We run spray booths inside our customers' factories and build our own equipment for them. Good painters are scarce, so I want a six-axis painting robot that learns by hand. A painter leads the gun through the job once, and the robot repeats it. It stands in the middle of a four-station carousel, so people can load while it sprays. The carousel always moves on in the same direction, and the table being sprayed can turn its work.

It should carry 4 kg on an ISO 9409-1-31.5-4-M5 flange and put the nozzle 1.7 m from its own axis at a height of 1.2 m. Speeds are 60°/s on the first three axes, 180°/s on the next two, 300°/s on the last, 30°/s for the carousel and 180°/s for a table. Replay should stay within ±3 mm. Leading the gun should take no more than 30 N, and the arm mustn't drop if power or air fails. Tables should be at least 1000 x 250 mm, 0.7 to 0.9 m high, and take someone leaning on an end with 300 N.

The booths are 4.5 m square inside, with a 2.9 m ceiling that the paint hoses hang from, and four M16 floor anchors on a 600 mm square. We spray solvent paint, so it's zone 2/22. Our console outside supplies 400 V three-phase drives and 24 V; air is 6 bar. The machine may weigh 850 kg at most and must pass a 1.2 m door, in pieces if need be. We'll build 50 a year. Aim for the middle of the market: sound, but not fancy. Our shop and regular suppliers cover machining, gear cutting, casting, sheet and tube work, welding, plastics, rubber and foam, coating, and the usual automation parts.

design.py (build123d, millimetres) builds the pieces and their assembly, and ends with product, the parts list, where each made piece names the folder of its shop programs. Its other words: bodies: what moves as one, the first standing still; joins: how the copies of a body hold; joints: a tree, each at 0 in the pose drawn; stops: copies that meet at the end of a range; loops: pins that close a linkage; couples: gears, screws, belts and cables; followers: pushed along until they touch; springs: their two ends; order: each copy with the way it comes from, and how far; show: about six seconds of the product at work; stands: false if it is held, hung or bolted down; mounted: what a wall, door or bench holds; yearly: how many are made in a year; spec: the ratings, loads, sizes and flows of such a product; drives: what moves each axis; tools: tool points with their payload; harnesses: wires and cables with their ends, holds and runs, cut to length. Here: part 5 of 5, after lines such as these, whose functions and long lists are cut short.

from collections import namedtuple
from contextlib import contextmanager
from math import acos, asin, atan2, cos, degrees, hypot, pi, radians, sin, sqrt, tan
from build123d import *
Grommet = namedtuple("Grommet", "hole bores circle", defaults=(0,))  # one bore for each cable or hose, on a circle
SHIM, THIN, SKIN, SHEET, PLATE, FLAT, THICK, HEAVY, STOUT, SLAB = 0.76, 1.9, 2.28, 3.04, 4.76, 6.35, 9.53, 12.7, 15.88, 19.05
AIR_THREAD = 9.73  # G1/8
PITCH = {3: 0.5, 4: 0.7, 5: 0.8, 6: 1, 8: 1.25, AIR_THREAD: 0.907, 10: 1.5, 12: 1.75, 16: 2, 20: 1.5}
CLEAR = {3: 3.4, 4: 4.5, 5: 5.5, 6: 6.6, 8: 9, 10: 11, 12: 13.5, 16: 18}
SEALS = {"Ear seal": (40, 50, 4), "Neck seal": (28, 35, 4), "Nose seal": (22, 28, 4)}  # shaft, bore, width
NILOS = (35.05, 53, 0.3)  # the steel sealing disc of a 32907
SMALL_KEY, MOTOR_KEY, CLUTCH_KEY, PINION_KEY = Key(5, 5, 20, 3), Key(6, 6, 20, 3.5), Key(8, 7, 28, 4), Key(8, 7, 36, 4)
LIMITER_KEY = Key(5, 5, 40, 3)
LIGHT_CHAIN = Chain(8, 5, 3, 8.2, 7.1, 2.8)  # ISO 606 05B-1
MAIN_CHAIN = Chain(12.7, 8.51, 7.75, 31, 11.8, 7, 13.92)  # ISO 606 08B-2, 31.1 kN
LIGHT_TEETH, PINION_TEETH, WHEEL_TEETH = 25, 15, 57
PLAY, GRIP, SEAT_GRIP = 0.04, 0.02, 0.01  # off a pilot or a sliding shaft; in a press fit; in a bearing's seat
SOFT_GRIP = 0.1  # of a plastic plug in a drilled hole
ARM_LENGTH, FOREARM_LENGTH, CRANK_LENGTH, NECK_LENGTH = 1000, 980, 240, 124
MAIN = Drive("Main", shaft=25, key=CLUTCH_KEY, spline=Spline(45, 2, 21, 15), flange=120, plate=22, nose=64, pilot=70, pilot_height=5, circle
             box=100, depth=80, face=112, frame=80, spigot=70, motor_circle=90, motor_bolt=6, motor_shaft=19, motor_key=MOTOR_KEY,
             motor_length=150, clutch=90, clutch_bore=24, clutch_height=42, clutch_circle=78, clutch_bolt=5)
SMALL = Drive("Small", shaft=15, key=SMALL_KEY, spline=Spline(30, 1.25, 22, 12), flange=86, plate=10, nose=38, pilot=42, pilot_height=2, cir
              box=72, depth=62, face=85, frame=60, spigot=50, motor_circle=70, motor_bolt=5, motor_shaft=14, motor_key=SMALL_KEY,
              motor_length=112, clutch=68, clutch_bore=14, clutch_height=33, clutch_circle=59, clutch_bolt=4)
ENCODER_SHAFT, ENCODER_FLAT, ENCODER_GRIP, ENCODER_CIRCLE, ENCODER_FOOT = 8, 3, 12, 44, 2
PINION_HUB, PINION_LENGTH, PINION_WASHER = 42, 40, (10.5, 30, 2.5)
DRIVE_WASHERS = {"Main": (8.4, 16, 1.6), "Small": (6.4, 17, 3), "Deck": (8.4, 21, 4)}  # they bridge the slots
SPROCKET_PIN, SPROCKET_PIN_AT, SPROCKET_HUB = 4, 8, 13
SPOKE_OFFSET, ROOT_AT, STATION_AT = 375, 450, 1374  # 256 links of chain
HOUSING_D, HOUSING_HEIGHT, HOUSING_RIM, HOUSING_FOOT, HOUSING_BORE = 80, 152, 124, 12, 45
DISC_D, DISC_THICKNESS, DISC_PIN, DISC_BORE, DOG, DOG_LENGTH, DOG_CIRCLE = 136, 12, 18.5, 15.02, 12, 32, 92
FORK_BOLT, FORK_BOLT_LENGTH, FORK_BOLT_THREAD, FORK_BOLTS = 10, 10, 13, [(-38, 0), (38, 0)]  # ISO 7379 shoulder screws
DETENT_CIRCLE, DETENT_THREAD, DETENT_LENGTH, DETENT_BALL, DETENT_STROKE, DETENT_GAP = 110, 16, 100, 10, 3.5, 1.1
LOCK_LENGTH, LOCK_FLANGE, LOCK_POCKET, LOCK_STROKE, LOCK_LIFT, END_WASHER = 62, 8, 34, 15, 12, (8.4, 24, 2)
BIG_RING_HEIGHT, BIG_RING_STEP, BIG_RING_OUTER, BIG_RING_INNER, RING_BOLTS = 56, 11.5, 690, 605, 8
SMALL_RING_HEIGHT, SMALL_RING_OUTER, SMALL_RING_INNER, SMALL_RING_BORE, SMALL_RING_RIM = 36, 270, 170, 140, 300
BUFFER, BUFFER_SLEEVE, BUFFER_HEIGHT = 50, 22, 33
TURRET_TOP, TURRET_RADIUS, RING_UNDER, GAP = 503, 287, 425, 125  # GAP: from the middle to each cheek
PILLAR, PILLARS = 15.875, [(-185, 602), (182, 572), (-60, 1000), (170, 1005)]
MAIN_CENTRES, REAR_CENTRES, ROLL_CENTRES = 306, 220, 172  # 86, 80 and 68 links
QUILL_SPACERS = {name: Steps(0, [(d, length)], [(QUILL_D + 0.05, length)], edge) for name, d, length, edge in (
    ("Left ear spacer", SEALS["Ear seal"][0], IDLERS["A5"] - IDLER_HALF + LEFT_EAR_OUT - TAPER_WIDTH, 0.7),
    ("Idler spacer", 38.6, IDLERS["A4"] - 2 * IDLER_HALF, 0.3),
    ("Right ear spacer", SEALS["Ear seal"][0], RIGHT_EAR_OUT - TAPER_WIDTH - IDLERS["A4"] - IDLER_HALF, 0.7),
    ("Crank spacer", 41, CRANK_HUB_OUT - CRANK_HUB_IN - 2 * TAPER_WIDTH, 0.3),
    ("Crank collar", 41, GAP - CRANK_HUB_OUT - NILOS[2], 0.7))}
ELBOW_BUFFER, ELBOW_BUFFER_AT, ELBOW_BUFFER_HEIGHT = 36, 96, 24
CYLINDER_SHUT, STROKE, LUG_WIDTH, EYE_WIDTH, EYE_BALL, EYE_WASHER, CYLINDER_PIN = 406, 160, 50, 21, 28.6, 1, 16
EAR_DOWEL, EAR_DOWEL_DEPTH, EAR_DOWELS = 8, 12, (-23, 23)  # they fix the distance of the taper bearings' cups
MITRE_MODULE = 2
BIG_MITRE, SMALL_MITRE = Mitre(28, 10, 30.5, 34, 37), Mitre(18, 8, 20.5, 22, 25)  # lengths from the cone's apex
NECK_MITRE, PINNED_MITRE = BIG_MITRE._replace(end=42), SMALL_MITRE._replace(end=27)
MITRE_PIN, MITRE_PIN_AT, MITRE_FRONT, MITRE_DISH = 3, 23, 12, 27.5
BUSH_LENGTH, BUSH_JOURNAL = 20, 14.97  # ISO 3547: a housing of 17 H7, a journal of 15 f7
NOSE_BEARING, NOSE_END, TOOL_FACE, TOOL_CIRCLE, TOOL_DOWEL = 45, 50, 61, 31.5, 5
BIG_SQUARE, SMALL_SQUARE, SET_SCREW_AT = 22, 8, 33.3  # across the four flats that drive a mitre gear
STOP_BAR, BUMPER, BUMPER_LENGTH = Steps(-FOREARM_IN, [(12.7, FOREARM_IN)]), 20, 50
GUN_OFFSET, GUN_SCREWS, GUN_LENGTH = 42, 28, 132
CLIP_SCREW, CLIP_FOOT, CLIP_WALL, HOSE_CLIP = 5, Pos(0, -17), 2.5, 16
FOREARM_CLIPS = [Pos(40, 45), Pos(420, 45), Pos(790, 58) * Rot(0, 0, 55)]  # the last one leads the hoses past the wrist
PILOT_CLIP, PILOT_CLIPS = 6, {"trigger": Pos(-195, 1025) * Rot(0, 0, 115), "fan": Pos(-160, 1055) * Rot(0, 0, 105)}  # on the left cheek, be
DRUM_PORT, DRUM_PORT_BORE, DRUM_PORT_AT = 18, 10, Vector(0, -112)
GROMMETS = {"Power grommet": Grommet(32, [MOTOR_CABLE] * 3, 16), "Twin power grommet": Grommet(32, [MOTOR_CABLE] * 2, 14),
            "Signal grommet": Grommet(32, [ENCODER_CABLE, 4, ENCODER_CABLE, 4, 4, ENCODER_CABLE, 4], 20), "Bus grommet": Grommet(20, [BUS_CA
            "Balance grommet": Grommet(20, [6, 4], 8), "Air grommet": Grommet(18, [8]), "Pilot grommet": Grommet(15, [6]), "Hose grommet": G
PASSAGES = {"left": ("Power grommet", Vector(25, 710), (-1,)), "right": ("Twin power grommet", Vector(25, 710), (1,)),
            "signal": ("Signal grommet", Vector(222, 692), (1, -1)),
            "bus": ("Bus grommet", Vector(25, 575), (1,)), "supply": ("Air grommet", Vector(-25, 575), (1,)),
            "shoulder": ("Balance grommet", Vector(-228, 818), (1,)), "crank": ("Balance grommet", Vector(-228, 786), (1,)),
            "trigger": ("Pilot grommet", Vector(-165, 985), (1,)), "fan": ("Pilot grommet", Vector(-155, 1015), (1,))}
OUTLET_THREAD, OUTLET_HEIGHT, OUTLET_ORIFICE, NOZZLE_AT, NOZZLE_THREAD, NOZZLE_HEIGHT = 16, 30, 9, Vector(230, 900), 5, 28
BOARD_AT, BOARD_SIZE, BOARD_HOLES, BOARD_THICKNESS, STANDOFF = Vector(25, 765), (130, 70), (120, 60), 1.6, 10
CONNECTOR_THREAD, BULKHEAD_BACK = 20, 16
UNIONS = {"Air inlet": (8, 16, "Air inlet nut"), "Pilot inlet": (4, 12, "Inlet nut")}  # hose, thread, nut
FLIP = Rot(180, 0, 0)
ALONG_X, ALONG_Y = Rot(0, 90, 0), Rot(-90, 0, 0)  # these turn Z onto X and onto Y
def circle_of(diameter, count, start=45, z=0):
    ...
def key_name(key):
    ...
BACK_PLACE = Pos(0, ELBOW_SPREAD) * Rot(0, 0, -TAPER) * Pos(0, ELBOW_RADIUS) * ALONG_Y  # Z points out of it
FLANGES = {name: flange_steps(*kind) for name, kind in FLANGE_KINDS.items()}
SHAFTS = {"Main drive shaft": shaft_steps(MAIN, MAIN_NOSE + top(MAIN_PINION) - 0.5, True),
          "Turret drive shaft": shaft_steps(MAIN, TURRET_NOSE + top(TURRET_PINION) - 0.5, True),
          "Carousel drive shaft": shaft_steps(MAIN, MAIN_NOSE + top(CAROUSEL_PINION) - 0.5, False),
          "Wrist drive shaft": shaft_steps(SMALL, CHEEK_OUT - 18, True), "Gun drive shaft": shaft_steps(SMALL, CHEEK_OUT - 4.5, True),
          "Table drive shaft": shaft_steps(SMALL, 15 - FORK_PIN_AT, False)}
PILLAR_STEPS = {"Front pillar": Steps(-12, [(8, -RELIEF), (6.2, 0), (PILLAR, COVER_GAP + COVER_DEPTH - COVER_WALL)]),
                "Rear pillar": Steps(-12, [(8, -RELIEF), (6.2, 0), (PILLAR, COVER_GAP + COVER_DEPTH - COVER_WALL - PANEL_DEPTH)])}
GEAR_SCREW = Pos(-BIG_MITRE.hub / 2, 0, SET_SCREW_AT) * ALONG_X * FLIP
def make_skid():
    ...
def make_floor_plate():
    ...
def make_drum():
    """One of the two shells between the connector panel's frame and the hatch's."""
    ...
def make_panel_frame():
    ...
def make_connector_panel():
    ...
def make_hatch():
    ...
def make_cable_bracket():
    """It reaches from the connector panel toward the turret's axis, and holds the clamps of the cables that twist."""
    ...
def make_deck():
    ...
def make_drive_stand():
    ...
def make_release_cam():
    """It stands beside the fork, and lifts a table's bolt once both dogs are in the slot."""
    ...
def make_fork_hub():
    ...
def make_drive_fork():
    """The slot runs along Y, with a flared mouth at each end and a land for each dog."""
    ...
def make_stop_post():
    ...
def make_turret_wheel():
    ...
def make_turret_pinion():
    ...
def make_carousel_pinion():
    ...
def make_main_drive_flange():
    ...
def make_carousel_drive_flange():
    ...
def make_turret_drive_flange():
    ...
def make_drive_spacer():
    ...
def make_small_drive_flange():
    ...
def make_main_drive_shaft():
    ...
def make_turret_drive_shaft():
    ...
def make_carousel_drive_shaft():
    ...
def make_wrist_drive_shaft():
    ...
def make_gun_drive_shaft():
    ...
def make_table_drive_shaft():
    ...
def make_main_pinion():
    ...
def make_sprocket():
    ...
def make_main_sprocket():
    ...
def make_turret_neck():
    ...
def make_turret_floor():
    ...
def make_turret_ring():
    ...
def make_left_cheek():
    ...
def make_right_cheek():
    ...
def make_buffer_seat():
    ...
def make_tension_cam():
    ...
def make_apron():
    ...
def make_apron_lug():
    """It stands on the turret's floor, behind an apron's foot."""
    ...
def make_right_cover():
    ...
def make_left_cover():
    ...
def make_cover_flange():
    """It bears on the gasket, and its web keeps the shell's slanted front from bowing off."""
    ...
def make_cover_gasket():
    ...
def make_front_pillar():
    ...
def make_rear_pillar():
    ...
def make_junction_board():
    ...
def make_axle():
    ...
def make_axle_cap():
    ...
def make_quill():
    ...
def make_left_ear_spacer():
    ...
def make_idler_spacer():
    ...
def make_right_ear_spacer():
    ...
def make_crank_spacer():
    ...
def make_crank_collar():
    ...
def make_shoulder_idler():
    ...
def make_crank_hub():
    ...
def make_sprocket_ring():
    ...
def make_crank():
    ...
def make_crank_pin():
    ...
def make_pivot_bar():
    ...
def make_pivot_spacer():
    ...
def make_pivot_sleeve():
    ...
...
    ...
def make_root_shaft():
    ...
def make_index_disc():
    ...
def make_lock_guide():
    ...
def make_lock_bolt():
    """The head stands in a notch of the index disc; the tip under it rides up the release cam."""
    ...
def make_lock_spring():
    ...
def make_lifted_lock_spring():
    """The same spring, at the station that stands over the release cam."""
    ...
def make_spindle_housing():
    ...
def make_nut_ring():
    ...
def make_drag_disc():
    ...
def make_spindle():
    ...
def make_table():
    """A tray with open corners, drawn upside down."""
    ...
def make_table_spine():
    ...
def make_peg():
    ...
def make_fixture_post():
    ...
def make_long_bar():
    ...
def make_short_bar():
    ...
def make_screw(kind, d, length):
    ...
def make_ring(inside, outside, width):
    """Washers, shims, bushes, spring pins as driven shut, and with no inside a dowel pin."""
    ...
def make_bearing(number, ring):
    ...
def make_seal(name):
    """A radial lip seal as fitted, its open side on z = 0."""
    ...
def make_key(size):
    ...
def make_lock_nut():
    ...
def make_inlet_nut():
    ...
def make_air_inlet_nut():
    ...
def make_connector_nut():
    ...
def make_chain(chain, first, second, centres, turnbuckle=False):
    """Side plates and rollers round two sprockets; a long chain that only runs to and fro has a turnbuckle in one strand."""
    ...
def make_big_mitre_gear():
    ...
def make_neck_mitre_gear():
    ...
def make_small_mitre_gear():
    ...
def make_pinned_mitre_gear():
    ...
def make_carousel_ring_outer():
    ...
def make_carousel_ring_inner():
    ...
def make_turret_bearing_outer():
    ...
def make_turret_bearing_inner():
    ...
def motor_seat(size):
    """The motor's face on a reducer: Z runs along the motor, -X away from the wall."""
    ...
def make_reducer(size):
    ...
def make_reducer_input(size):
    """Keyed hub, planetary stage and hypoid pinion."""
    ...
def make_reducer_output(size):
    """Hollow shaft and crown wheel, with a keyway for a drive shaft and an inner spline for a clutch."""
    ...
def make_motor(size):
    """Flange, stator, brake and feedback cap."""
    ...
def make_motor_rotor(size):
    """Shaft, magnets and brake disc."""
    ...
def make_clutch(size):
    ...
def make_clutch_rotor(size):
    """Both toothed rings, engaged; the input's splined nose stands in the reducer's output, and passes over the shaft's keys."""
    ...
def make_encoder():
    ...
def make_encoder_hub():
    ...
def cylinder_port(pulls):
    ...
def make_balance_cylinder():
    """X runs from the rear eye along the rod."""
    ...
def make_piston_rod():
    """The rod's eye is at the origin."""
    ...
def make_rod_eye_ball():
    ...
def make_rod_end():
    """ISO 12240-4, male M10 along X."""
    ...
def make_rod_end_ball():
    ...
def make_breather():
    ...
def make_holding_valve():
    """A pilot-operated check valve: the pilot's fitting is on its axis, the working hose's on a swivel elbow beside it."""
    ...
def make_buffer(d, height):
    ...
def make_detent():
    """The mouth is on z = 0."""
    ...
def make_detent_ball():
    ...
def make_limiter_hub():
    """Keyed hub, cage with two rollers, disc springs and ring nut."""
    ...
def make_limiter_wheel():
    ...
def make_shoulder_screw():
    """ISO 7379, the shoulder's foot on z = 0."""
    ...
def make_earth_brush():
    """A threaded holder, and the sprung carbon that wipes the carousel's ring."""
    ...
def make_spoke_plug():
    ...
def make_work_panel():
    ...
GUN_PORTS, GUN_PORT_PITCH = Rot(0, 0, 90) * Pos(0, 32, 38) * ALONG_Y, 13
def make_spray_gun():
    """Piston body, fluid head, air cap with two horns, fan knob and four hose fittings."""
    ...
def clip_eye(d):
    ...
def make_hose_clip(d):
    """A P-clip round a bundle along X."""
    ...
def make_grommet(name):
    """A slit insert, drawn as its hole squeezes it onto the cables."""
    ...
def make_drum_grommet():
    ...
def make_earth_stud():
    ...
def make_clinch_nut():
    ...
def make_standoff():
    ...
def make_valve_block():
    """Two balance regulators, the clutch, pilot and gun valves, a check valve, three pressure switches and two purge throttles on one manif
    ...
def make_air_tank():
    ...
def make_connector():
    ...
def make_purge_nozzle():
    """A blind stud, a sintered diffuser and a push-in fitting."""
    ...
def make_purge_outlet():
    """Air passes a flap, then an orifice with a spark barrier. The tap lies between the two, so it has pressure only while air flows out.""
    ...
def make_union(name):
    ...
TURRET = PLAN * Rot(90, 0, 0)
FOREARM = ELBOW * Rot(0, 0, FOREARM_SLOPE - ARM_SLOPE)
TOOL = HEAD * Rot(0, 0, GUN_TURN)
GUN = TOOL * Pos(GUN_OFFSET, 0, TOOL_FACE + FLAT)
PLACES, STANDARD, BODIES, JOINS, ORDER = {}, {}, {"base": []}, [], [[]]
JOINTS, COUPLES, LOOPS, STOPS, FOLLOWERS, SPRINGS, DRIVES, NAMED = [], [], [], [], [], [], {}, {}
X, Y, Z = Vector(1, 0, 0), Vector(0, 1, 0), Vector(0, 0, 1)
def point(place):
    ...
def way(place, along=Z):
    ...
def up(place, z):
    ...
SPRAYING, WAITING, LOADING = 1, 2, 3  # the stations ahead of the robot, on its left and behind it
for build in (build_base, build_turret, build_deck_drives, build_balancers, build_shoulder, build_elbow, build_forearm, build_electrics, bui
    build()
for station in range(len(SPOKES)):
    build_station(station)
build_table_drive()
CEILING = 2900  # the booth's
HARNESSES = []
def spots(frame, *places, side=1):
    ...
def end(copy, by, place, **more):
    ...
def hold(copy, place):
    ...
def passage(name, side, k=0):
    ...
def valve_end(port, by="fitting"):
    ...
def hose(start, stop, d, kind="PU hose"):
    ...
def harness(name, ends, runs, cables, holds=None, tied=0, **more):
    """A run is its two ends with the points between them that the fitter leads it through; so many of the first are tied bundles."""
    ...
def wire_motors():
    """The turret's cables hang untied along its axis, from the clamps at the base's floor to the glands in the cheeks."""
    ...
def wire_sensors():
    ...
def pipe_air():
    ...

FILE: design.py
def pipe_gun():
    """Paint and atomising air come down from above; trigger and fan air come up from the turret."""
    back, ports = FOREARM * BACK_PLACE, GUN * GUN_PORTS
    clips = [back * place * clip_eye(HOSE_CLIP) for place in FOREARM_CLIPS]
    holds = {f"clip {k}": hold(copy, place) for k, (copy, place) in enumerate(zip(NAMED["hose clips"], clips), 1)}
    ends = {"feed": {"by": "open", "body": "base", "at": point(TURRET * Pos(-700, CEILING, -45)), "out": [0, 0, -1]},  # fixed to the booth
            "gun": end(NAMED["gun"], "fitting", ports, row=way(ports, Y), pitch=GUN_PORT_PITCH)}
    over_elbow = spots(TURRET, (-322, 1740, -45), (-280, 1850, -45), (-238, 1975, -45), (-160, 2030, -45))
    round_wrist = spots(TURRET, (668, 1625, -130), (796, 1660, -200), (915, 1625, -230), (944, 1515, -230), (886, 1427, -150)) + [point(up(ports, 90))]
    runs = [["feed", *spots(TURRET, (-780, 2060, -45), (-795, 1837, -45), (-755, 1660, -45), (-595, 1584, -45), (-420, 1650, -45)), *over_elbow, "clip 1"],
            ["clip 1", "clip 2"], ["clip 2", "clip 3"], ["clip 3", *round_wrist, "gun"]]
    hoses = [hose("feed", "gun", 6, "PU hose for paint, fluoropolymer-lined"), hose("feed", "gun", 8)]
    for name, y, loop in (("trigger", 830, [(-318, 1216, -100), (-452, 1313, -80), (-487, 1430, -60), (-420, 1620, -58)]),
                          ("fan", 850, [(-260, 1198, -100), (-330, 1300, -90), (-320, 1450, -70), (-335, 1625, -55)])):
        x1, y1, _ = PASSAGES[name][1]
        ends[f"{name} valve"], holds[name] = valve_end(name), passage(name, 1)
        holds[f"{name} clip"] = hold(NAMED["clip", name], up(TURRET * PILOT_CLIPS[name], -GAP) * clip_eye(PILOT_CLIP))
        runs += [[f"{name} valve", *spots(TURRET, (190, y, 260), (100, y + 100, 245), (-40, y + 120, 230), (x1 + 12, y1 - 12, 210)), name],
                 [name, *spots(TURRET, (x1 - 5, y1 - 5, -70)), f"{name} clip"], [f"{name} clip", *spots(TURRET, *loop), *over_elbow, "clip 1"]]
        hoses.append(hose(f"{name} valve", "gun", 6))
    harness("Gun hoses", ends, runs, hoses, holds, tied=4)


wire_motors()
wire_sensors()
pipe_air()
pipe_gun()


# ======== Materials, finishes and what is bought
STEEL, S355, C45, ALLOY = "mild steel S235", "structural steel S355", "steel C45", "alloy steel 42CrMo4"
ALU, SOFT_ALU = "aluminium 6061-T6", "aluminium 5052-H32"
WHITE, BLACK, DARK, RED = "#e2e4e6 paint", "#1f1e23 paint", "#2a2c30 paint", "#c41422 paint"
MADE = [
    (STEEL, DARK, ["Skid", "Floor plate", "Drum", "Panel frame", "Connector panel", "Cable bracket", "Hatch", "Deck", "Stop post", "Drive stand"]),
    (STEEL, WHITE, ["Hub plate", "Hub skirt", "Turret floor", "Turret ring", "Left cheek", "Right cheek", "Apron", "Apron lug"]),
    (STEEL, BLACK, ["Spoke socket", "Spoke", "Hood", "Hood tab", "Crank"]),
    (STEEL, RED, ["Table", "Table spine", "Drag disc", "Peg", "Fixture post", "Long bar", "Short bar"]),
    (S355, BLACK, ["Crank pin"]),
    (S355, RED, ["Spindle"]),
    (S355, "zinc steel", ["Turret neck", "Axle cap", "Crank hub", "Sprocket ring", "Pivot spacer", "Pivot sleeve"]),
    (STEEL, "zinc steel", ["Tension cam", "Nut ring", "Trunnion shim"]),
    (C45, "blackened steel", ["Turret wheel", "Turret pinion", "Carousel pinion", "Main pinion", "Main sprocket", "Sprocket", "Shoulder idler",
                              "Elbow idler", "Pitch sprocket", "Roll sleeve", "Short spacer", "Long spacer", "Elbow sprocket",
                              "Quill", *QUILL_SPACERS, "Drive fork"]),
    (C45, "zinc steel", ["Trunnion", "Yoke pin"]),
    (ALLOY, "zinc steel", ["Stop bar"]),
    (ALLOY, "blackened steel", [*SHAFTS, "Axle", "Pivot bar", "Elbow shaft", "Wrist shaft", "Inner shaft", "Root shaft", "Roll shaft", "Tool flange",
                                "Index disc"]),
    (ALU, "aluminium", [*FLANGES, *PILLAR_STEPS, "Pitch cap", "Roll cap", "Neck spacer", "Wrist head", "Head nose"]),
    (ALU, "#8f8878 anodised aluminium", ["Pitch ring"]),
    (ALU, "#26262a anodised aluminium", ["Left ear", "Right ear", "Yoke", "Pin boss", "Neck ring", "Gun bracket", "Spindle housing"]),
    (ALU, BLACK, ["Arm foot", "Arm tube", "Arm flange", "Head flange", "Head gusset", "Head bridge", "Elbow ear"]),
    (SOFT_ALU, BLACK, ["Arm cover", "Forearm side", "Forearm skin", "Belly cover"]),
    ("ABS", "#e2e4e6 plastic", ["Left cover", "Right cover"]),  # an antistatic grade
    ("foam", "#c8cacc plastic", ["Cover gasket"]),
    ("FR4", "green plastic", ["Junction board"]),
    (C45, "blackened steel", ["Drive spacer", "Buffer seat", "Fork hub", "Release cam", "Lock guide", "Lock bolt", "Elbow spacer", "Nose spacer"]),
    (STEEL, BLACK, ["Tension lug"]),
    ("HDPE", "black plastic", ["Chain rail"]),
    ("spring steel", "steel", ["Lock spring", "Lifted lock spring"]),
    ("ABS", "#e2e4e6 plastic", ["Cover flange"]),
]
PIECES = {name: {"folder": name.lower().replace(" ", "_"), "material": material, "finish": finish} for material, finish, names in MADE for name in names}
PIECES.update(STANDARD)


def threads(d, depth, places, male=False):
    return [{"male": male, "d": d, "pitch": PITCH[d], "from": point(place), "to": point(up(place, -depth))} for place in places]


def bought(name, material, finish, grams, **more):
    """One bought unit; grams names its pieces, and more belongs to the first of them."""
    for k, (piece, mass) in enumerate(grams.items()):
        PIECES[piece] = {"bought": name, "material": material, "finish": finish, "grams": mass, **(more if k == 0 else {})}


for size, watts, torque, (motor, rotor, case, fast, slow, clutch, teeth) in ((MAIN, 750, 120, (2500, 700, 2600, 300, 650, 700, 680)),
                                                                            (SMALL, 200, 32, (1050, 300, 900, 140, 280, 330, 300))):
    spline = "spline DIN 5480 {} x {} x {}".format(*size.spline)
    bought(f"Ex servo motor 400 V {watts} W 3000 rpm, flange {size.frame}, 24 V spring brake, one-cable feedback", ALU, "black paint",
           {f"{size.name} motor": motor, f"{size.name} motor rotor": rotor})
    bought(f"right-angle planetary-hypoid reducer 50:1, {torque} N m rated, {round(1.6 * torque)} N m accelerating, hollow output {size.shaft} with {spline}", ALU, "aluminium",
           {f"{size.name} reducer": case, f"{size.name} reducer input": fast, f"{size.name} reducer output": slow},
           threads=threads(size.bolt, 1.8 * size.bolt, [place * FLIP for place in circle_of(size.circle, 4, 0, size.plate)])
           + threads(size.clutch_bolt, 9, circle_of(size.clutch_circle, 3, 60, size.plate + size.depth))
           + threads(size.motor_bolt, 14, [motor_seat(size) * place for place in circle_of(size.motor_circle, 4)]))
    bought(f"tooth clutch {2 * torque} N m, spring-engaged, released by air at 6 bar, input {spline}", C45, "zinc steel",
           {f"{size.name} clutch": clutch, f"{size.name} clutch rotor": teeth}, threads=threads(3, 4, circle_of(ENCODER_CIRCLE, 2, 90, size.clutch_height)))
    for piece in ("motor rotor", "reducer input", "reducer output"):
        PIECES[f"{size.name} {piece}"].update(material=ALLOY, finish="steel")
bought("Ex absolute multi-turn encoder 36 mm, 17 bit, RS-485, 24 V 1 W, hub 8 with flat", ALU, "#2f5d9a paint", {"Encoder": 90, "Encoder hub": 15})
for number, kind, grams in (("6807", "sealed ball", 30), ("DU2552", "sealed double-row taper roller", 360),
                            ("71907", "sealed angular-contact ball", 75), ("32907", "greased taper roller", 120)):
    bought(f"{kind} bearing {number}", "bearing steel 100Cr6", "steel", {f"Bearing {number} inner": 0.4 * grams, f"Bearing {number} outer": 0.6 * grams})
bought("sealed crossed-roller slewing bearing 140 x 300 x 36", ALLOY, "steel", {"Turret bearing inner": 5300, "Turret bearing outer": 6700},
       threads=threads(10, 20, circle_of(SMALL_RING_INNER, RING_BOLTS, 22.5, SMALL_RING_HEIGHT)))
bought("sealed ball slewing bearing 716 x 56, 92 inner teeth of module 6", C45, "steel", {"Carousel ring inner": 26000, "Carousel ring outer": 24000},
       threads=threads(10, 20, circle_of(BIG_RING_INNER, RING_BOLTS, z=BIG_RING_HEIGHT)))
bought(f"air cylinder ISO 21287 80 x {STROKE}, low friction, with rear eye and spherical rod eye", ALU, "aluminium",
       {"Balance cylinder": 2500, "Piston rod": 1050, "Rod eye ball": 50}, threads=threads(AIR_THREAD, 8, [cylinder_port(True), cylinder_port(False)]))
for piece in ("Piston rod", "Rod eye ball"):
    PIECES[piece].update(material=ALLOY, finish="steel")
for piece, name, grams in (("Breather", "sintered silencer G1/8", 10), ("Holding valve", "pilot-operated check valve G1/8, 10 bar, push-in 6, pilot 4", 45)):
    bought(name, "brass C360", "nickel", {piece: grams}, threads=threads(AIR_THREAD, 6, [Location()], male=True))
bought("rod end bearing ISO 12240-4, bore 10, male M10", C45, "zinc steel", {"Rod end": 45, "Rod end ball": 15},
       threads=threads(10, 29, [up(ALONG_X, 48)], male=True))
for piece, chain, metres in (("Main chain", "08B-2", 1.1), ("Rear chain", "05B-1", 0.64), ("Roll chain", "05B-1", 0.54), ("Arm chain", "05B-1", 2.2),
                             ("Forearm chain", "05B-1", 2.16), ("Spoke chain", "05B-1", 2.05)):
    bought(f"roller chain ISO 606 {chain}, high-fatigue grade, {metres} m", C45, "steel", {piece: round(metres * (1350 if chain == "08B-2" else 180))})
for piece, gear, fixing, grams in (("Big mitre gear", BIG_MITRE, "25 with four flats and M4", 120), ("Neck mitre gear", NECK_MITRE, "25 with four flats and M4", 140),
                                   ("Small mitre gear", SMALL_MITRE, "10 with four flats", 55), ("Pinned mitre gear", PINNED_MITRE, "15 with pin hole", 45)):
    # The shop has no bevel generator: a gear cutter makes these to the drawing, and finishes bores and threads before hardening
    bought(f"special mitre gear to drawing, module {MITRE_MODULE}, {gear.teeth} teeth, face {gear.face}, mounting distance {gear.end}, "
           f"case-hardened 60 HRC, lapped in pairs, bore {fixing}", "case-hardening steel 16MnCr5", "steel", {piece: grams})
for piece in ("Big mitre gear", "Neck mitre gear"):
    PIECES[piece]["threads"] = threads(4, (BIG_MITRE.hub - BIG_SQUARE) / 2, [GEAR_SCREW])
for d, length in ((SPROCKET_PIN, 24), (SPROCKET_PIN, 28), (MITRE_PIN, 20)):
    bought(f"slotted pin ISO 8752 {d} x {length}", "spring steel", "blackened steel", {f"Spring pin {d}x{length}": round(d * d * length * 0.004, 1)})
for size in (SMALL_KEY, LIMITER_KEY, CLUTCH_KEY, PINION_KEY):
    bought(f"parallel key DIN 6885 A {size.width} x {size.height} x {size.length}", C45, "steel",
           {key_name(size): round(size.width * size.height * size.length * 0.0075, 1)})
for piece, (inside, outside, width) in SEALS.items():
    bought(f"radial shaft seal {inside} x {outside} x {width}, low-friction lip", "rubber FKM", "black rubber", {piece: round(outside / 10)})
bought("Nilos ring for bearing 32907", "galvanised steel DX51D", "zinc steel", {"Sealing disc": 3})
bought("washer ISO 7093 M10", STEEL, "zinc steel", {"Pinion washer": 12})
bought("thick washer DIN 7349 M8", STEEL, "zinc steel", {"Deck drive washer": 9})
bought("shim washer DIN 988 16 x 22 x 1", C45, "steel", {"Eye washer": 1.4})
bought("shim washer 20 x 23 x 1", C45, "steel", {"Shim 20": 1})
bought("washer ISO 7093 M8", STEEL, "zinc steel", {"End washer": 6})
bought("thick washer DIN 7349 M6", STEEL, "zinc steel", {"Small drive washer": 4.6})
bought("washer ISO 7093 M4", STEEL, "zinc steel", {"Gear washer": 0.8})
bought("shim washer DIN 988 10 x 18 x 1", C45, "steel", {"Shim 10": 1})
bought("oiled sintered bush ISO 2795 10 x 14 x 10", "sintered bronze", "bronze", {"Neck bush": 5})
bought("wrapped plain bush 15 x 17 x 20, PTFE lined", "phosphor bronze", "bronze", {"Sleeve bush": 8})
bought(f"bonded buffer bush 13 x {BUFFER} x {BUFFER_HEIGHT}, 90 Shore A", C45, "zinc steel", {"Buffer sleeve": 64})
bought(f"bonded buffer bush 13 x {BUFFER} x {BUFFER_HEIGHT}, 90 Shore A", "TPU", "#d8a23a plastic", {"Buffer": 61})
bought(f"bonded buffer bush 8.4 x {ELBOW_BUFFER} x {ELBOW_BUFFER_HEIGHT}, 90 Shore A", C45, "zinc steel", {"Elbow buffer sleeve": 61})
bought(f"bonded buffer bush 8.4 x {ELBOW_BUFFER} x {ELBOW_BUFFER_HEIGHT}, 90 Shore A", "TPU", "#d8a23a plastic", {"Elbow buffer": 18})
bought(f"polyurethane sleeve 12.5 x {BUMPER} x {BUMPER_LENGTH}, 90 Shore A", "TPU", "black plastic", {"Bumper": 11})
bought("push-in plug 4.5", "LDPE", "black plastic", {"Sealing plug": 0.1})
bought("self-adhesive felt ring 54 x 80 x 8", "felt", "grey felt", {"Felt ring": 6})  # drawn as the table squeezes it
bought("hardened dowel pin ISO 8734 12 x 32", "bearing steel 100Cr6", "steel", {"Dog": 28})
bought("long spring ball plunger M16 x 100, 100 to 140 N", C45, "blackened steel", {"Detent": 120, "Detent ball": 4},
       threads=threads(DETENT_THREAD, DETENT_LENGTH, [Pos(0, 0, DETENT_LENGTH)], male=True))
PIECES["Detent ball"].update(material="bearing steel 100Cr6", finish="steel")
bought("roller-detent torque limiter set to 50 N m, re-engages each half turn, bore 15 with keyway, plate wheel 05B-1 of 25 teeth", C45, "blackened steel",
       {"Limiter hub": 520, "Limiter wheel": 110})
bought("shoulder screw ISO 7379 10 x 10, M8", ALLOY, "blackened steel", {"Shoulder screw": 21}, threads=threads(8, FORK_BOLT_THREAD, [Location()], male=True))
bought("earthing brush in a threaded holder M12", "brass C360", "brass", {"Earth brush": 35}, threads=threads(12, HEAVY + 4, [Pos(0, 0, HEAVY + 4)], male=True))
bought("ribbed tube plug 7 x 5 inch", "LDPE", "black plastic", {"Spoke plug": 110})
for piece, finish in (("Painted panel", RED), ("Primed panel", WHITE)):
    bought(f"workpiece, {piece.lower()} 400 x 330 x 16", "MDF", finish, {piece: 1500}, prop=True)
bought("automatic air spray gun", "stainless steel 303", "#6b4744 anodised aluminium", {"Spray gun": 650},
       threads=threads(6, 12, [place * FLIP for place in circle_of(GUN_SCREWS, 2, 90)]))
bought(f"P-clip {HOSE_CLIP}", "PA6", "black plastic", {"Hose clip": 4})
bought(f"P-clip {PILOT_CLIP}", "PA6", "black plastic", {"Pilot clip": 2})
for piece, (hole, bores, _) in {**GROMMETS, "Drum grommet": Grommet(DRUM_PORT, [DRUM_PORT_BORE])}.items():
    bought(f"split sealing and strain-relief grommet {hole}, for {' + '.join(map(str, bores))}", "rubber NBR", "black rubber", {piece: round(hole / 4)})
bought("earth stud M6 with two nuts and toothed lock washers", "brass C360", "brass", {"Earth stud": 10}, threads=threads(6, 9, [Location()], male=True))
bought("hexagon standoff M3 x 10, male and female", "brass C360", "brass", {"Standoff": 2},
       threads=threads(3, 6, [Location()], male=True) + threads(3, 7, [Pos(0, 0, STANDOFF)]))
bought("Ex air manifold: two precision regulators, check valve, two purge throttles, three pressure switches, five encapsulated 3/2 solenoid valves 24 V 2 W",
       ALU, "aluminium", {"Valve block": 1250})
bought("air reservoir 0.6 l, 16 bar", "stainless steel 304", "stainless steel", {"Air tank": 700})
for piece, name in (("Connector", "Ex supply inlet, M17 hybrid feed-through connector, 630 V 14 A, leading earth, screened data insert"),
                    ("Signal connector", "Ex M12 feed-through connector, screened, 30 V 1.5 A")):
    bought(name, "brass C360", "nickel", {piece: 60}, threads=threads(CONNECTOR_THREAD, BULKHEAD_BACK, [Location()], male=True))
bought("purge diffuser with push-in fitting 4, on a stud M5", "brass C360", "nickel", {"Purge nozzle": 20}, threads=threads(NOZZLE_THREAD, 6, [Location()], male=True))
bought("Ex p purge outlet valve M16 with spark barrier, orifice 9 and flow tap 4, opens at 100 Pa", "brass C360", "nickel", {"Purge outlet": 65},
       threads=threads(OUTLET_THREAD, HEAVY, [Location()], male=True))
bought("gland lock nut M20 x 1.5", "brass C360", "nickel", {"Connector nut": 8}, threads=threads(CONNECTOR_THREAD, 5, [Pos(0, 0, 5)]))
for piece, (tube, d, _) in UNIONS.items():
    bought(f"bulkhead push-in union {tube}", "brass C360", "nickel", {piece: 5 * tube}, threads=threads(d, BULKHEAD_BACK, [Location()], male=True))
PIECES.update({"Lock nut": {"bought": "ISO4035 M10"}, "Inlet nut": {"bought": "ISO4035 M12"}, "Cover washer": {"bought": "ISO7089 M6"},
               "Main drive washer": {"bought": "ISO7089 M8"}, "Air inlet nut": {"bought": "ISO4035 M16"},
               "Clinch nut": {"bought": "CLINCH M5"}, "Dowel": {"bought": "ISO2338 5x12"}, "Ear dowel": {"bought": "ISO2338 8x24"}})
for piece, steps in PILLAR_STEPS.items():
    (d, relief), *_ = steps.outside
    PIECES[piece]["threads"] = threads(d, relief - steps.start, [Pos(0, 0, relief)], male=True)
for piece in ("Left cheek", "Right cheek"):
    PIECES[piece]["threads"] = threads(8, HEAVY, [Pos(x, y, HEAVY) for x, y in PILLARS])


def copies(piece, shape):
    return [place * shape for place in PLACES[piece]]


def drive(joint, axis, rated, speed, **more):
    return {"joint": joint, "by": DRIVES[axis]["motor"], "rated": rated, "peak": 2 * rated, "speed": speed, "brake": True, **more}


def pose(*angles, seconds, **more):
    axes = ("A1 turret", "A2 shoulder", "A3 elbow", "A4 wrist pitch", "A5 neck roll", "A6 gun turn")
    return {"move": {**dict(zip(axes, angles)), **more}, "seconds": seconds}


if __name__ == "__main__":
    assembly = Compound(children=[
        *copies("Floor plate", make_floor_plate()),  # Floor plate
        *copies("Drum", make_drum()),  # Drum
        *copies("Panel frame", make_panel_frame()),  # Panel frame
        *copies("Deck", make_deck()),  # Deck
        *copies("Stop post", make_stop_post()),  # Stop post
        *copies("Skid", make_skid()),  # Skid
        *copies("Turret drive flange", make_turret_drive_flange()),  # Turret drive flange
        *copies("Drive spacer", make_drive_spacer()),  # Drive spacer
        *copies("Turret drive shaft", make_turret_drive_shaft()),  # Turret drive shaft
        *copies("Turret pinion", make_turret_pinion()),  # Turret pinion
        *copies("Main drive flange", make_main_drive_flange()),  # Main drive flange
        *copies("Carousel drive flange", make_carousel_drive_flange()),  # Carousel drive flange
        *copies("Carousel drive shaft", make_carousel_drive_shaft()),  # Carousel drive shaft
        *copies("Carousel pinion", make_carousel_pinion()),  # Carousel pinion
        *copies("Drive stand", make_drive_stand()),  # Drive stand
        *copies("Small drive flange", make_small_drive_flange()),  # Small drive flange
        *copies("Table drive shaft", make_table_drive_shaft()),  # Table drive shaft
        *copies("Drive fork", make_drive_fork()),  # Drive fork
        *copies("Fork hub", make_fork_hub()),  # Fork hub
        *copies("Release cam", make_release_cam()),  # Release cam
        *copies("Hub plate", make_hub_plate()),  # Hub plate
        *copies("Hub skirt", make_hub_skirt()),  # Hub skirt
        *copies("Turret wheel", make_turret_wheel()),  # Turret wheel

        *copies("Turret neck", make_turret_neck()),  # Turret neck
        *copies("Turret floor", make_turret_floor()),  # Turret floor
        *copies("Turret ring", make_turret_ring()),  # Turret ring
        *copies("Right cheek", make_right_cheek()),  # Right cheek
        *copies("Apron", make_apron()),  # Apron
        *copies("Apron lug", make_apron_lug()),  # Apron lug
        *copies("Left cheek", make_left_cheek()),  # Left cheek
        *copies("Main drive shaft", make_main_drive_shaft()),  # Main drive shaft
        *copies("Main pinion", make_main_pinion()),  # Main pinion
        *copies("Tension cam", make_tension_cam()),  # Tension cam
        *copies("Buffer seat", make_buffer_seat()),  # Buffer seat
        *copies("Wrist drive shaft", make_wrist_drive_shaft()),  # Wrist drive shaft
        *copies("Sprocket", make_sprocket()),  # Sprocket
        *copies("Gun drive shaft", make_gun_drive_shaft()),  # Gun drive shaft
        *copies("Pivot spacer", make_pivot_spacer()),  # Pivot spacer
        *copies("Pivot sleeve", make_pivot_sleeve()),  # Pivot sleeve
        *copies("Pivot bar", make_pivot_bar()),  # Pivot bar
        *copies("Crank", make_crank()),  # Crank
        *copies("Crank pin", make_crank_pin()),  # Crank pin
        *copies("Crank hub", make_crank_hub()),  # Crank hub
        *copies("Main sprocket", make_main_sprocket()),  # Main sprocket
        *copies("Crank spacer", make_crank_spacer()),  # Crank spacer
        *copies("Crank collar", make_crank_collar()),  # Crank collar
        *copies("Arm foot", make_arm_foot()),  # Arm foot
        *copies("Arm tube", make_arm_tube()),  # Arm tube
        *copies("Arm flange", make_arm_flange()),  # Arm flange
        *copies("Left ear", make_left_ear()),  # Left ear
        *copies("Right ear", make_right_ear()),  # Right ear
        *copies("Sprocket ring", make_sprocket_ring()),  # Sprocket ring
        *copies("Quill", make_quill()),  # Quill
        *copies("Idler spacer", make_idler_spacer()),  # Idler spacer
        *copies("Left ear spacer", make_left_ear_spacer()),  # Left ear spacer
        *copies("Right ear spacer", make_right_ear_spacer()),  # Right ear spacer
        *copies("Shoulder idler", make_shoulder_idler()),  # Shoulder idler
        *copies("Axle", make_axle()),  # Axle
        *copies("Axle cap", make_axle_cap()),  # Axle cap
        *copies("Head flange", make_head_flange()),  # Head flange
        *copies("Head bridge", make_head_bridge()),  # Head bridge
        *copies("Head gusset", make_head_gusset()),  # Head gusset
        *copies("Elbow ear", make_elbow_ear()),  # Elbow ear
        *copies("Elbow idler", make_elbow_idler()),  # Elbow idler
        *copies("Elbow spacer", make_elbow_spacer()),  # Elbow spacer
        *copies("Short spacer", make_short_spacer()),  # Short spacer
        *copies("Elbow sprocket", make_elbow_sprocket()),  # Elbow sprocket
        *copies("Long spacer", make_long_spacer()),  # Long spacer
        *copies("Elbow shaft", make_elbow_shaft()),  # Elbow shaft
        *copies("Forearm skin", make_forearm_skin()),  # Forearm skin
        *copies("Forearm side", make_forearm_side()),  # Forearm side
        *copies("Pitch ring", make_pitch_ring()),  # Pitch ring
        *copies("Neck spacer", make_neck_spacer()),  # Neck spacer
        *copies("Neck ring", make_neck_ring()),  # Neck ring
        *copies("Roll shaft", make_roll_shaft()),  # Roll shaft
        *copies("Inner shaft", make_inner_shaft()),  # Inner shaft
        *copies("Wrist head", make_wrist_head()),  # Wrist head
        *copies("Head nose", make_head_nose()),  # Head nose
        *copies("Nose spacer", make_nose_spacer()),  # Nose spacer
        *copies("Tool flange", make_tool_flange()),  # Tool flange
        *copies("Roll cap", make_roll_cap()),  # Roll cap
        *copies("Roll sleeve", make_roll_sleeve()),  # Roll sleeve
        *copies("Wrist shaft", make_wrist_shaft()),  # Wrist shaft
        *copies("Pitch cap", make_pitch_cap()),  # Pitch cap
        *copies("Pitch sprocket", make_pitch_sprocket()),  # Pitch sprocket
        *copies("Trunnion", make_trunnion()),  # Trunnion
        *copies("Trunnion shim", make_trunnion_shim()),  # Trunnion shim
        *copies("Stop bar", make_stop_bar()),  # Stop bar
        *copies("Arm cover", make_arm_cover()),  # Arm cover
        *copies("Belly cover", make_belly_cover()),  # Belly cover
        *copies("Pin boss", make_pin_boss()),  # Pin boss
        *copies("Yoke pin", make_yoke_pin()),  # Yoke pin
        *copies("Yoke", make_yoke()),  # Yoke
        *copies("Gun bracket", make_gun_bracket()),  # Gun bracket
        *copies("Junction board", make_junction_board()),  # Junction board
        *copies("Connector panel", make_connector_panel()),  # Connector panel
        *copies("Cable bracket", make_cable_bracket()),  # Cable bracket
        *copies("Hatch", make_hatch()),  # Hatch
        *copies("Cover gasket", make_cover_gasket()),  # Cover gasket
        *copies("Rear pillar", make_rear_pillar()),  # Rear pillar
        *copies("Front pillar", make_front_pillar()),  # Front pillar
        *copies("Right cover", make_right_cover()),  # Right cover
        *copies("Left cover", make_left_cover()),  # Left cover
        *copies("Cover flange", make_cover_flange()),  # Cover flange
        *copies("Spoke socket", make_spoke_socket()),  # Spoke socket
        *copies("Spoke", make_spoke()),  # Spoke
        *copies("Tension lug", make_tension_lug()),  # Tension lug
        *copies("Chain rail", make_chain_rail()),  # Chain rail
        *copies("Root shaft", make_root_shaft()),  # Root shaft
        *copies("Index disc", make_index_disc()),  # Index disc
        *copies("Lock guide", make_lock_guide()),  # Lock guide
        *copies("Lock bolt", make_lock_bolt()),  # Lock bolt
        *copies("Lock spring", make_lock_spring()),  # Lock spring
        *copies("Lifted lock spring", make_lifted_lock_spring()),  # Lifted lock spring
        *copies("Spindle housing", make_spindle_housing()),  # Spindle housing
        *copies("Nut ring", make_nut_ring()),  # Nut ring
        *copies("Table spine", make_table_spine()),  # Table spine
        *copies("Drag disc", make_drag_disc()),  # Drag disc
        *copies("Spindle", make_spindle()),  # Spindle
        *copies("Table", make_table()),  # Table
        *copies("Peg", make_peg()),  # Peg
        *copies("Hood", make_hood()),  # Hood
        *copies("Hood tab", make_hood_tab()),  # Hood tab
        *copies("Fixture post", make_fixture_post()),  # Fixture post
        *copies("Long bar", make_long_bar()),  # Long bar
        *copies("Short bar", make_short_bar()),  # Short bar
        *copies("Main reducer", make_reducer(MAIN)),  # Main reducer
        *copies("Main reducer input", make_reducer_input(MAIN)),  # Main reducer input
        *copies("Main reducer output", make_reducer_output(MAIN)),  # Main reducer output
        *copies("Main motor", make_motor(MAIN)),  # Main motor
        *copies("Main motor rotor", make_motor_rotor(MAIN)),  # Main motor rotor
        *copies("Key 8x28", make_key(CLUTCH_KEY)),  # Key 8x28
        *copies("Key 8x36", make_key(PINION_KEY)),  # Key 8x36
        *copies("Main clutch", make_clutch(MAIN)),  # Main clutch
        *copies("Main clutch rotor", make_clutch_rotor(MAIN)),  # Main clutch rotor
        *copies("Encoder", make_encoder()),  # Encoder
        *copies("Encoder hub", make_encoder_hub()),  # Encoder hub
        *copies("Main drive washer", make_ring(*DRIVE_WASHERS["Main"])),  # Main drive washer
        *copies("End washer", make_ring(*END_WASHER)),  # End washer
        *copies("Pinion washer", make_ring(*PINION_WASHER)),  # Pinion washer
        *copies("Deck drive washer", make_ring(*DRIVE_WASHERS["Deck"])),  # Deck drive washer
        *copies("Key 5x20", make_key(SMALL_KEY)),  # Key 5x20
        *copies("Small reducer", make_reducer(SMALL)),  # Small reducer
        *copies("Small reducer input", make_reducer_input(SMALL)),  # Small reducer input
        *copies("Small reducer output", make_reducer_output(SMALL)),  # Small reducer output
        *copies("Small motor", make_motor(SMALL)),  # Small motor
        *copies("Small motor rotor", make_motor_rotor(SMALL)),  # Small motor rotor
        *copies("Small drive washer", make_ring(*DRIVE_WASHERS["Small"])),  # Small drive washer
        *copies("Dog", make_ring(0, DOG, DOG_LENGTH)),  # Dog
        *copies("Detent", make_detent()),  # Detent
        *copies("Detent ball", make_detent_ball()),  # Detent ball
        *copies("Limiter hub", make_limiter_hub()),  # Limiter hub
        *copies("Limiter wheel", make_limiter_wheel()),  # Limiter wheel
        *copies("Shoulder screw", make_shoulder_screw()),  # Shoulder screw
        *copies("Key 5x40", make_key(LIMITER_KEY)),  # Key 5x40
        *copies("Earth brush", make_earth_brush()),  # Earth brush
        *copies("Spring pin 4x24", make_ring(2.4, 4 + 2 * GRIP, 24)),  # Spring pin 4x24
        *copies("Spring pin 4x28", make_ring(2.4, 4 + 2 * GRIP, 28)),  # Spring pin 4x28
        *copies("Drum grommet", make_drum_grommet()),  # Drum grommet
        *copies("Earth stud", make_earth_stud()),  # Earth stud
        *copies("Turret bearing outer", make_turret_bearing_outer()),  # Turret bearing outer
        *copies("Turret bearing inner", make_turret_bearing_inner()),  # Turret bearing inner
        *copies("Carousel ring inner", make_carousel_ring_inner()),  # Carousel ring inner
        *copies("Carousel ring outer", make_carousel_ring_outer()),  # Carousel ring outer
        *copies("Buffer sleeve", make_ring(13, BUFFER_SLEEVE, BUFFER_HEIGHT)),  # Buffer sleeve
        *copies("Buffer", make_buffer(BUFFER, BUFFER_HEIGHT)),  # Buffer
        *copies("Elbow buffer sleeve", make_ring(8.4, BUFFER_SLEEVE, ELBOW_BUFFER_HEIGHT)),  # Elbow buffer sleeve
        *copies("Elbow buffer", make_buffer(ELBOW_BUFFER, ELBOW_BUFFER_HEIGHT)),  # Elbow buffer
        *copies("Bumper", make_ring(STOP_BAR.outside[0][0] - 0.2, BUMPER, BUMPER_LENGTH)),  # Bumper
        *copies("Small clutch", make_clutch(SMALL)),  # Small clutch
        *copies("Small clutch rotor", make_clutch_rotor(SMALL)),  # Small clutch rotor
        *copies("Balance cylinder", make_balance_cylinder()),  # Balance cylinder
        *copies("Piston rod", make_piston_rod()),  # Piston rod
        *copies("Rod eye ball", make_rod_eye_ball()),  # Rod eye ball
        *copies("Breather", make_breather()),  # Breather
        *copies("Holding valve", make_holding_valve()),  # Holding valve
        *copies("Eye washer", make_ring(16.05, 22, EYE_WASHER)),  # Eye washer
        *copies("Main chain", make_chain(MAIN_CHAIN, WHEEL_TEETH, PINION_TEETH, MAIN_CENTRES)),  # Main chain
        *copies("Rear chain", make_chain(LIGHT_CHAIN, LIGHT_TEETH, LIGHT_TEETH, REAR_CENTRES)),  # Rear chain
        *copies("Roll chain", make_chain(LIGHT_CHAIN, LIGHT_TEETH, LIGHT_TEETH, ROLL_CENTRES)),  # Roll chain
        *copies("Shim 20", make_ring(20.05, 23, 1)),  # Shim 20
        *copies("Sealing disc", make_ring(*NILOS)),  # Sealing disc
        *copies("Clinch nut", make_clinch_nut()),  # Clinch nut
        *copies("Neck bush", make_ring(10.04, 14 + GRIP, 10)),  # Neck bush
        *copies("Ear seal", make_seal("Ear seal")),  # Ear seal
        *copies("Neck seal", make_seal("Neck seal")),  # Neck seal
        *copies("Nose seal", make_seal("Nose seal")),  # Nose seal
        *copies("Small mitre gear", make_small_mitre_gear()),  # Small mitre gear
        *copies("Gear washer", make_ring(4.3, 12, 1)),  # Gear washer
        *copies("Shim 10", make_ring(10.05, 18, 1)),  # Shim 10
        *copies("Sealing plug", make_ring(0, CLEAR[4] + SOFT_GRIP, 5)),  # Sealing plug
        *copies("Big mitre gear", make_big_mitre_gear()),  # Big mitre gear
        *copies("Neck mitre gear", make_neck_mitre_gear()),  # Neck mitre gear
        *copies("Sleeve bush", make_ring(15.02, 17 + GRIP, BUSH_LENGTH)),  # Sleeve bush
        *copies("Pinned mitre gear", make_pinned_mitre_gear()),  # Pinned mitre gear
        *copies("Spring pin 3x20", make_ring(1.8, 3 + 2 * GRIP, 20)),  # Spring pin 3x20
        *copies("Arm chain", make_chain(LIGHT_CHAIN, LIGHT_TEETH, LIGHT_TEETH, ARM_LENGTH, turnbuckle=True)),  # Arm chain
        *copies("Forearm chain", make_chain(LIGHT_CHAIN, LIGHT_TEETH, LIGHT_TEETH, FOREARM_LENGTH, turnbuckle=True)),  # Forearm chain
        *copies("Rod end", make_rod_end()),  # Rod end
        *copies("Rod end ball", make_rod_end_ball()),  # Rod end ball
        *copies("Lock nut", make_lock_nut()),  # Lock nut
        *copies("Hose clip", make_hose_clip(HOSE_CLIP)),  # Hose clip
        *copies("Pilot clip", make_hose_clip(PILOT_CLIP)),  # Pilot clip
        *copies("Dowel", make_ring(0, TOOL_DOWEL, 12)),  # Dowel
        *copies("Ear dowel", make_ring(0, EAR_DOWEL, 2 * EAR_DOWEL_DEPTH)),  # Ear dowel
        *copies("Spray gun", make_spray_gun()),  # Spray gun
        *copies("Power grommet", make_grommet("Power grommet")),  # Power grommet
        *copies("Twin power grommet", make_grommet("Twin power grommet")),  # Twin power grommet
        *copies("Balance grommet", make_grommet("Balance grommet")),  # Balance grommet
        *copies("Signal grommet", make_grommet("Signal grommet")),  # Signal grommet
        *copies("Air grommet", make_grommet("Air grommet")),  # Air grommet
        *copies("Bus grommet", make_grommet("Bus grommet")),  # Bus grommet
        *copies("Hose grommet", make_grommet("Hose grommet")),  # Hose grommet
        *copies("Purge outlet", make_purge_outlet()),  # Purge outlet
        *copies("Purge nozzle", make_purge_nozzle()),  # Purge nozzle
        *copies("Pilot grommet", make_grommet("Pilot grommet")),  # Pilot grommet
        *copies("Standoff", make_standoff()),  # Standoff
        *copies("Valve block", make_valve_block()),  # Valve block
        *copies("Air tank", make_air_tank()),  # Air tank
        *copies("Connector", make_connector()),  # Connector
        *copies("Signal connector", make_connector()),  # Signal connector
        *copies("Connector nut", make_connector_nut()),  # Connector nut
        *copies("Air inlet", make_union("Air inlet")),  # Air inlet
        *copies("Pilot inlet", make_union("Pilot inlet")),  # Pilot inlet
        *copies("Air inlet nut", make_air_inlet_nut()),  # Air inlet nut
        *copies("Inlet nut", make_inlet_nut()),  # Inlet nut
        *copies("Cover washer", make_ring(6.4, 12, 1.6)),  # Cover washer
        *copies("Felt ring", make_ring(54, HOUSING_D, 6.3)),  # Felt ring
        *copies("Spoke chain", make_chain(LIGHT_CHAIN, LIGHT_TEETH, LIGHT_TEETH, STATION_AT - ROOT_AT)),  # Spoke chain
        *copies("Spoke plug", make_spoke_plug()),  # Spoke plug
        *copies("Painted panel", make_work_panel()),  # Painted panel
        *copies("Primed panel", make_work_panel()),  # Primed panel
        *copies("Bearing DU2552 inner", make_bearing("DU2552", "inner")),  # Bearing DU2552 inner
        *copies("Bearing DU2552 outer", make_bearing("DU2552", "outer")),  # Bearing DU2552 outer
        *copies("Cap screw M6x20", make_screw("Cap", 6, 20)),  # Cap screw M6x20
        *copies("Cap screw M5x50", make_screw("Cap", 5, 50)),  # Cap screw M5x50
        *copies("Cap screw M3x6", make_screw("Cap", 3, 6)),  # Cap screw M3x6
        *copies("Cap screw M8x35", make_screw("Cap", 8, 35)),  # Cap screw M8x35
        *copies("Cap screw M8x16", make_screw("Cap", 8, 16)),  # Cap screw M8x16
        *copies("Bearing 6902 inner", make_bearing("6902", "inner")),  # Bearing 6902 inner
        *copies("Bearing 6902 outer", make_bearing("6902", "outer")),  # Bearing 6902 outer
        *copies("Cap screw M5x20", make_screw("Cap", 5, 20)),  # Cap screw M5x20
        *copies("Cap screw M6x25", make_screw("Cap", 6, 25)),  # Cap screw M6x25
        *copies("Cap screw M12x60", make_screw("Cap", 12, 60)),  # Cap screw M12x60
        *copies("Cap screw M8x45", make_screw("Cap", 8, 45)),  # Cap screw M8x45
        *copies("Hex screw M10x55", make_screw("Hex", 10, 55)),  # Hex screw M10x55
        *copies("Cap screw M10x20", make_screw("Cap", 10, 20)),  # Cap screw M10x20
        *copies("Cap screw M8x50", make_screw("Cap", 8, 50)),  # Cap screw M8x50
        *copies("Sunk screw M10x30", make_screw("Sunk", 10, 30)),  # Sunk screw M10x30
        *copies("Cap screw M12x45", make_screw("Cap", 12, 45)),  # Cap screw M12x45
        *copies("Cap screw M10x130", make_screw("Cap", 10, 130)),  # Cap screw M10x130
        *copies("Cap screw M8x20", make_screw("Cap", 8, 20)),  # Cap screw M8x20
        *copies("Cap screw M4x40", make_screw("Cap", 4, 40)),  # Cap screw M4x40
        *copies("Cap screw M6x35", make_screw("Cap", 6, 35)),  # Cap screw M6x35
        *copies("Cap screw M8x30", make_screw("Cap", 8, 30)),  # Cap screw M8x30
        *copies("Bearing 6804 inner", make_bearing("6804", "inner")),  # Bearing 6804 inner
        *copies("Bearing 6804 outer", make_bearing("6804", "outer")),  # Bearing 6804 outer
        *copies("Cap screw M8x40", make_screw("Cap", 8, 40)),  # Cap screw M8x40
        *copies("Bearing 32907 inner", make_bearing("32907", "inner")),  # Bearing 32907 inner
        *copies("Bearing 32907 outer", make_bearing("32907", "outer")),  # Bearing 32907 outer
        *copies("Bearing 6807 inner", make_bearing("6807", "inner")),  # Bearing 6807 inner
        *copies("Bearing 6807 outer", make_bearing("6807", "outer")),  # Bearing 6807 outer
        *copies("Cap screw M12x30", make_screw("Cap", 12, 30)),  # Cap screw M12x30
        *copies("Hex screw M16x40", make_screw("Hex", 16, 40)),  # Hex screw M16x40
        *copies("Bearing 71907 inner", make_bearing("71907", "inner")),  # Bearing 71907 inner
        *copies("Bearing 71907 outer", make_bearing("71907", "outer")),  # Bearing 71907 outer
        *copies("Cap screw M6x18", make_screw("Cap", 6, 18)),  # Cap screw M6x18
        *copies("Bearing 6805 inner", make_bearing("6805", "inner")),  # Bearing 6805 inner
        *copies("Bearing 6805 outer", make_bearing("6805", "outer")),  # Bearing 6805 outer
        *copies("Sunk screw M3x14", make_screw("Sunk", 3, 14)),  # Sunk screw M3x14
        *copies("Bearing 6800 inner", make_bearing("6800", "inner")),  # Bearing 6800 inner
        *copies("Bearing 6800 outer", make_bearing("6800", "outer")),  # Bearing 6800 outer
        *copies("Button screw M4x8", make_screw("Button", 4, 8)),  # Button screw M4x8
        *copies("Sunk screw M3x10", make_screw("Sunk", 3, 10)),  # Sunk screw M3x10
        *copies("Set screw M4x5", make_screw("Set", 4, 5)),  # Set screw M4x5
        *copies("Button screw M4x12", make_screw("Button", 4, 12)),  # Button screw M4x12
        *copies("Button screw M4x10", make_screw("Button", 4, 10)),  # Button screw M4x10
        *copies("Cap screw M4x16", make_screw("Cap", 4, 16)),  # Cap screw M4x16
        *copies("Button screw M5x10", make_screw("Button", 5, 10)),  # Button screw M5x10
        *copies("Set screw M6x6", make_screw("Set", 6, 6)),  # Set screw M6x6
        *copies("Cap screw M10x35", make_screw("Cap", 10, 35)),  # Cap screw M10x35
        *copies("Button screw M5x8", make_screw("Button", 5, 8)),  # Button screw M5x8
        *copies("Cap screw M6x16", make_screw("Cap", 6, 16)),  # Cap screw M6x16
        *copies("Cap screw M5x14", make_screw("Cap", 5, 14)),  # Cap screw M5x14
        *copies("Cap screw M6x40", make_screw("Cap", 6, 40)),  # Cap screw M6x40
        *copies("Button screw M6x10", make_screw("Button", 6, 10)),  # Button screw M6x10
        *copies("Button screw M6x16", make_screw("Button", 6, 16)),  # Button screw M6x16
        *copies("Cap screw M10x16", make_screw("Cap", 10, 16)),  # Cap screw M10x16
        *copies("Bearing 6205 inner", make_bearing("6205", "inner")),  # Bearing 6205 inner
        *copies("Bearing 6205 outer", make_bearing("6205", "outer")),  # Bearing 6205 outer
        *copies("Button screw M5x16", make_screw("Button", 5, 16)),  # Button screw M5x16
        *copies("Set screw M5x5", make_screw("Set", 5, 5)),  # Set screw M5x5
    ])

product = {
    "name": "Six-axis painting robot on a carousel",
    "yearly": 50,
    "pieces": PIECES,
    "bodies": BODIES,
    "joins": JOINS,
    "joints": JOINTS,
    "stops": STOPS,
    "loops": LOOPS,
    "followers": FOLLOWERS,
    "springs": SPRINGS,
    "couples": COUPLES,
    "drives": [  # 2.39 or 0.64 N m at the motor, times the ratios, less a quarter for losses; the console caps A6 to spare its bearings
        drive("A1 turret", "A1", 400, 60),
        drive("A2 shoulder", "A2", 340, 60),
        drive("A3 elbow", "A3", 340, 60, **{"with": "A2 shoulder"}),
        drive("A4 wrist pitch", "A4", 22, 180, **{"with": "A3 elbow"}),
        drive("A5 neck roll", "A5", 20, 180, **{"with": "A4 wrist pitch"}),
        drive("A6 gun turn", "A6", 7, 300, peak=7, **{"with": "A5 neck roll"}),
        drive("carousel", "carousel", 450, 30),
        drive(f"table {SPRAYING + 1}", "table", 20, 180),
    ],
    "tools": [{"on": NAMED["flange"], "at": point(up(TOOL, TOOL_FACE)), "payload_kg": 4}],
    "harnesses": HARNESSES,
    "order": ORDER[0],
    "show": [
        pose(18, -30, 32, 10, -45, -5, seconds=1.4),
        pose(42, -30, 32, 10, -25, -5, seconds=0.8),
        pose(18, -42, 52, -20, -65, 35, seconds=0.9),
        pose(42, -42, 52, -20, -25, -90, seconds=1.0, **{f"table {SPRAYING + 1}": 180}),
        pose(0, 0, 0, 0, 0, 0, seconds=3, carousel=90),
    ],
    "stands": False,
    "mounted": [NAMED["floor"]],
    "spec": {"grams": 380000 + 320000,
             "mates": [[NAMED["flange"], f"PCD {TOOL_CIRCLE}"]]},
}
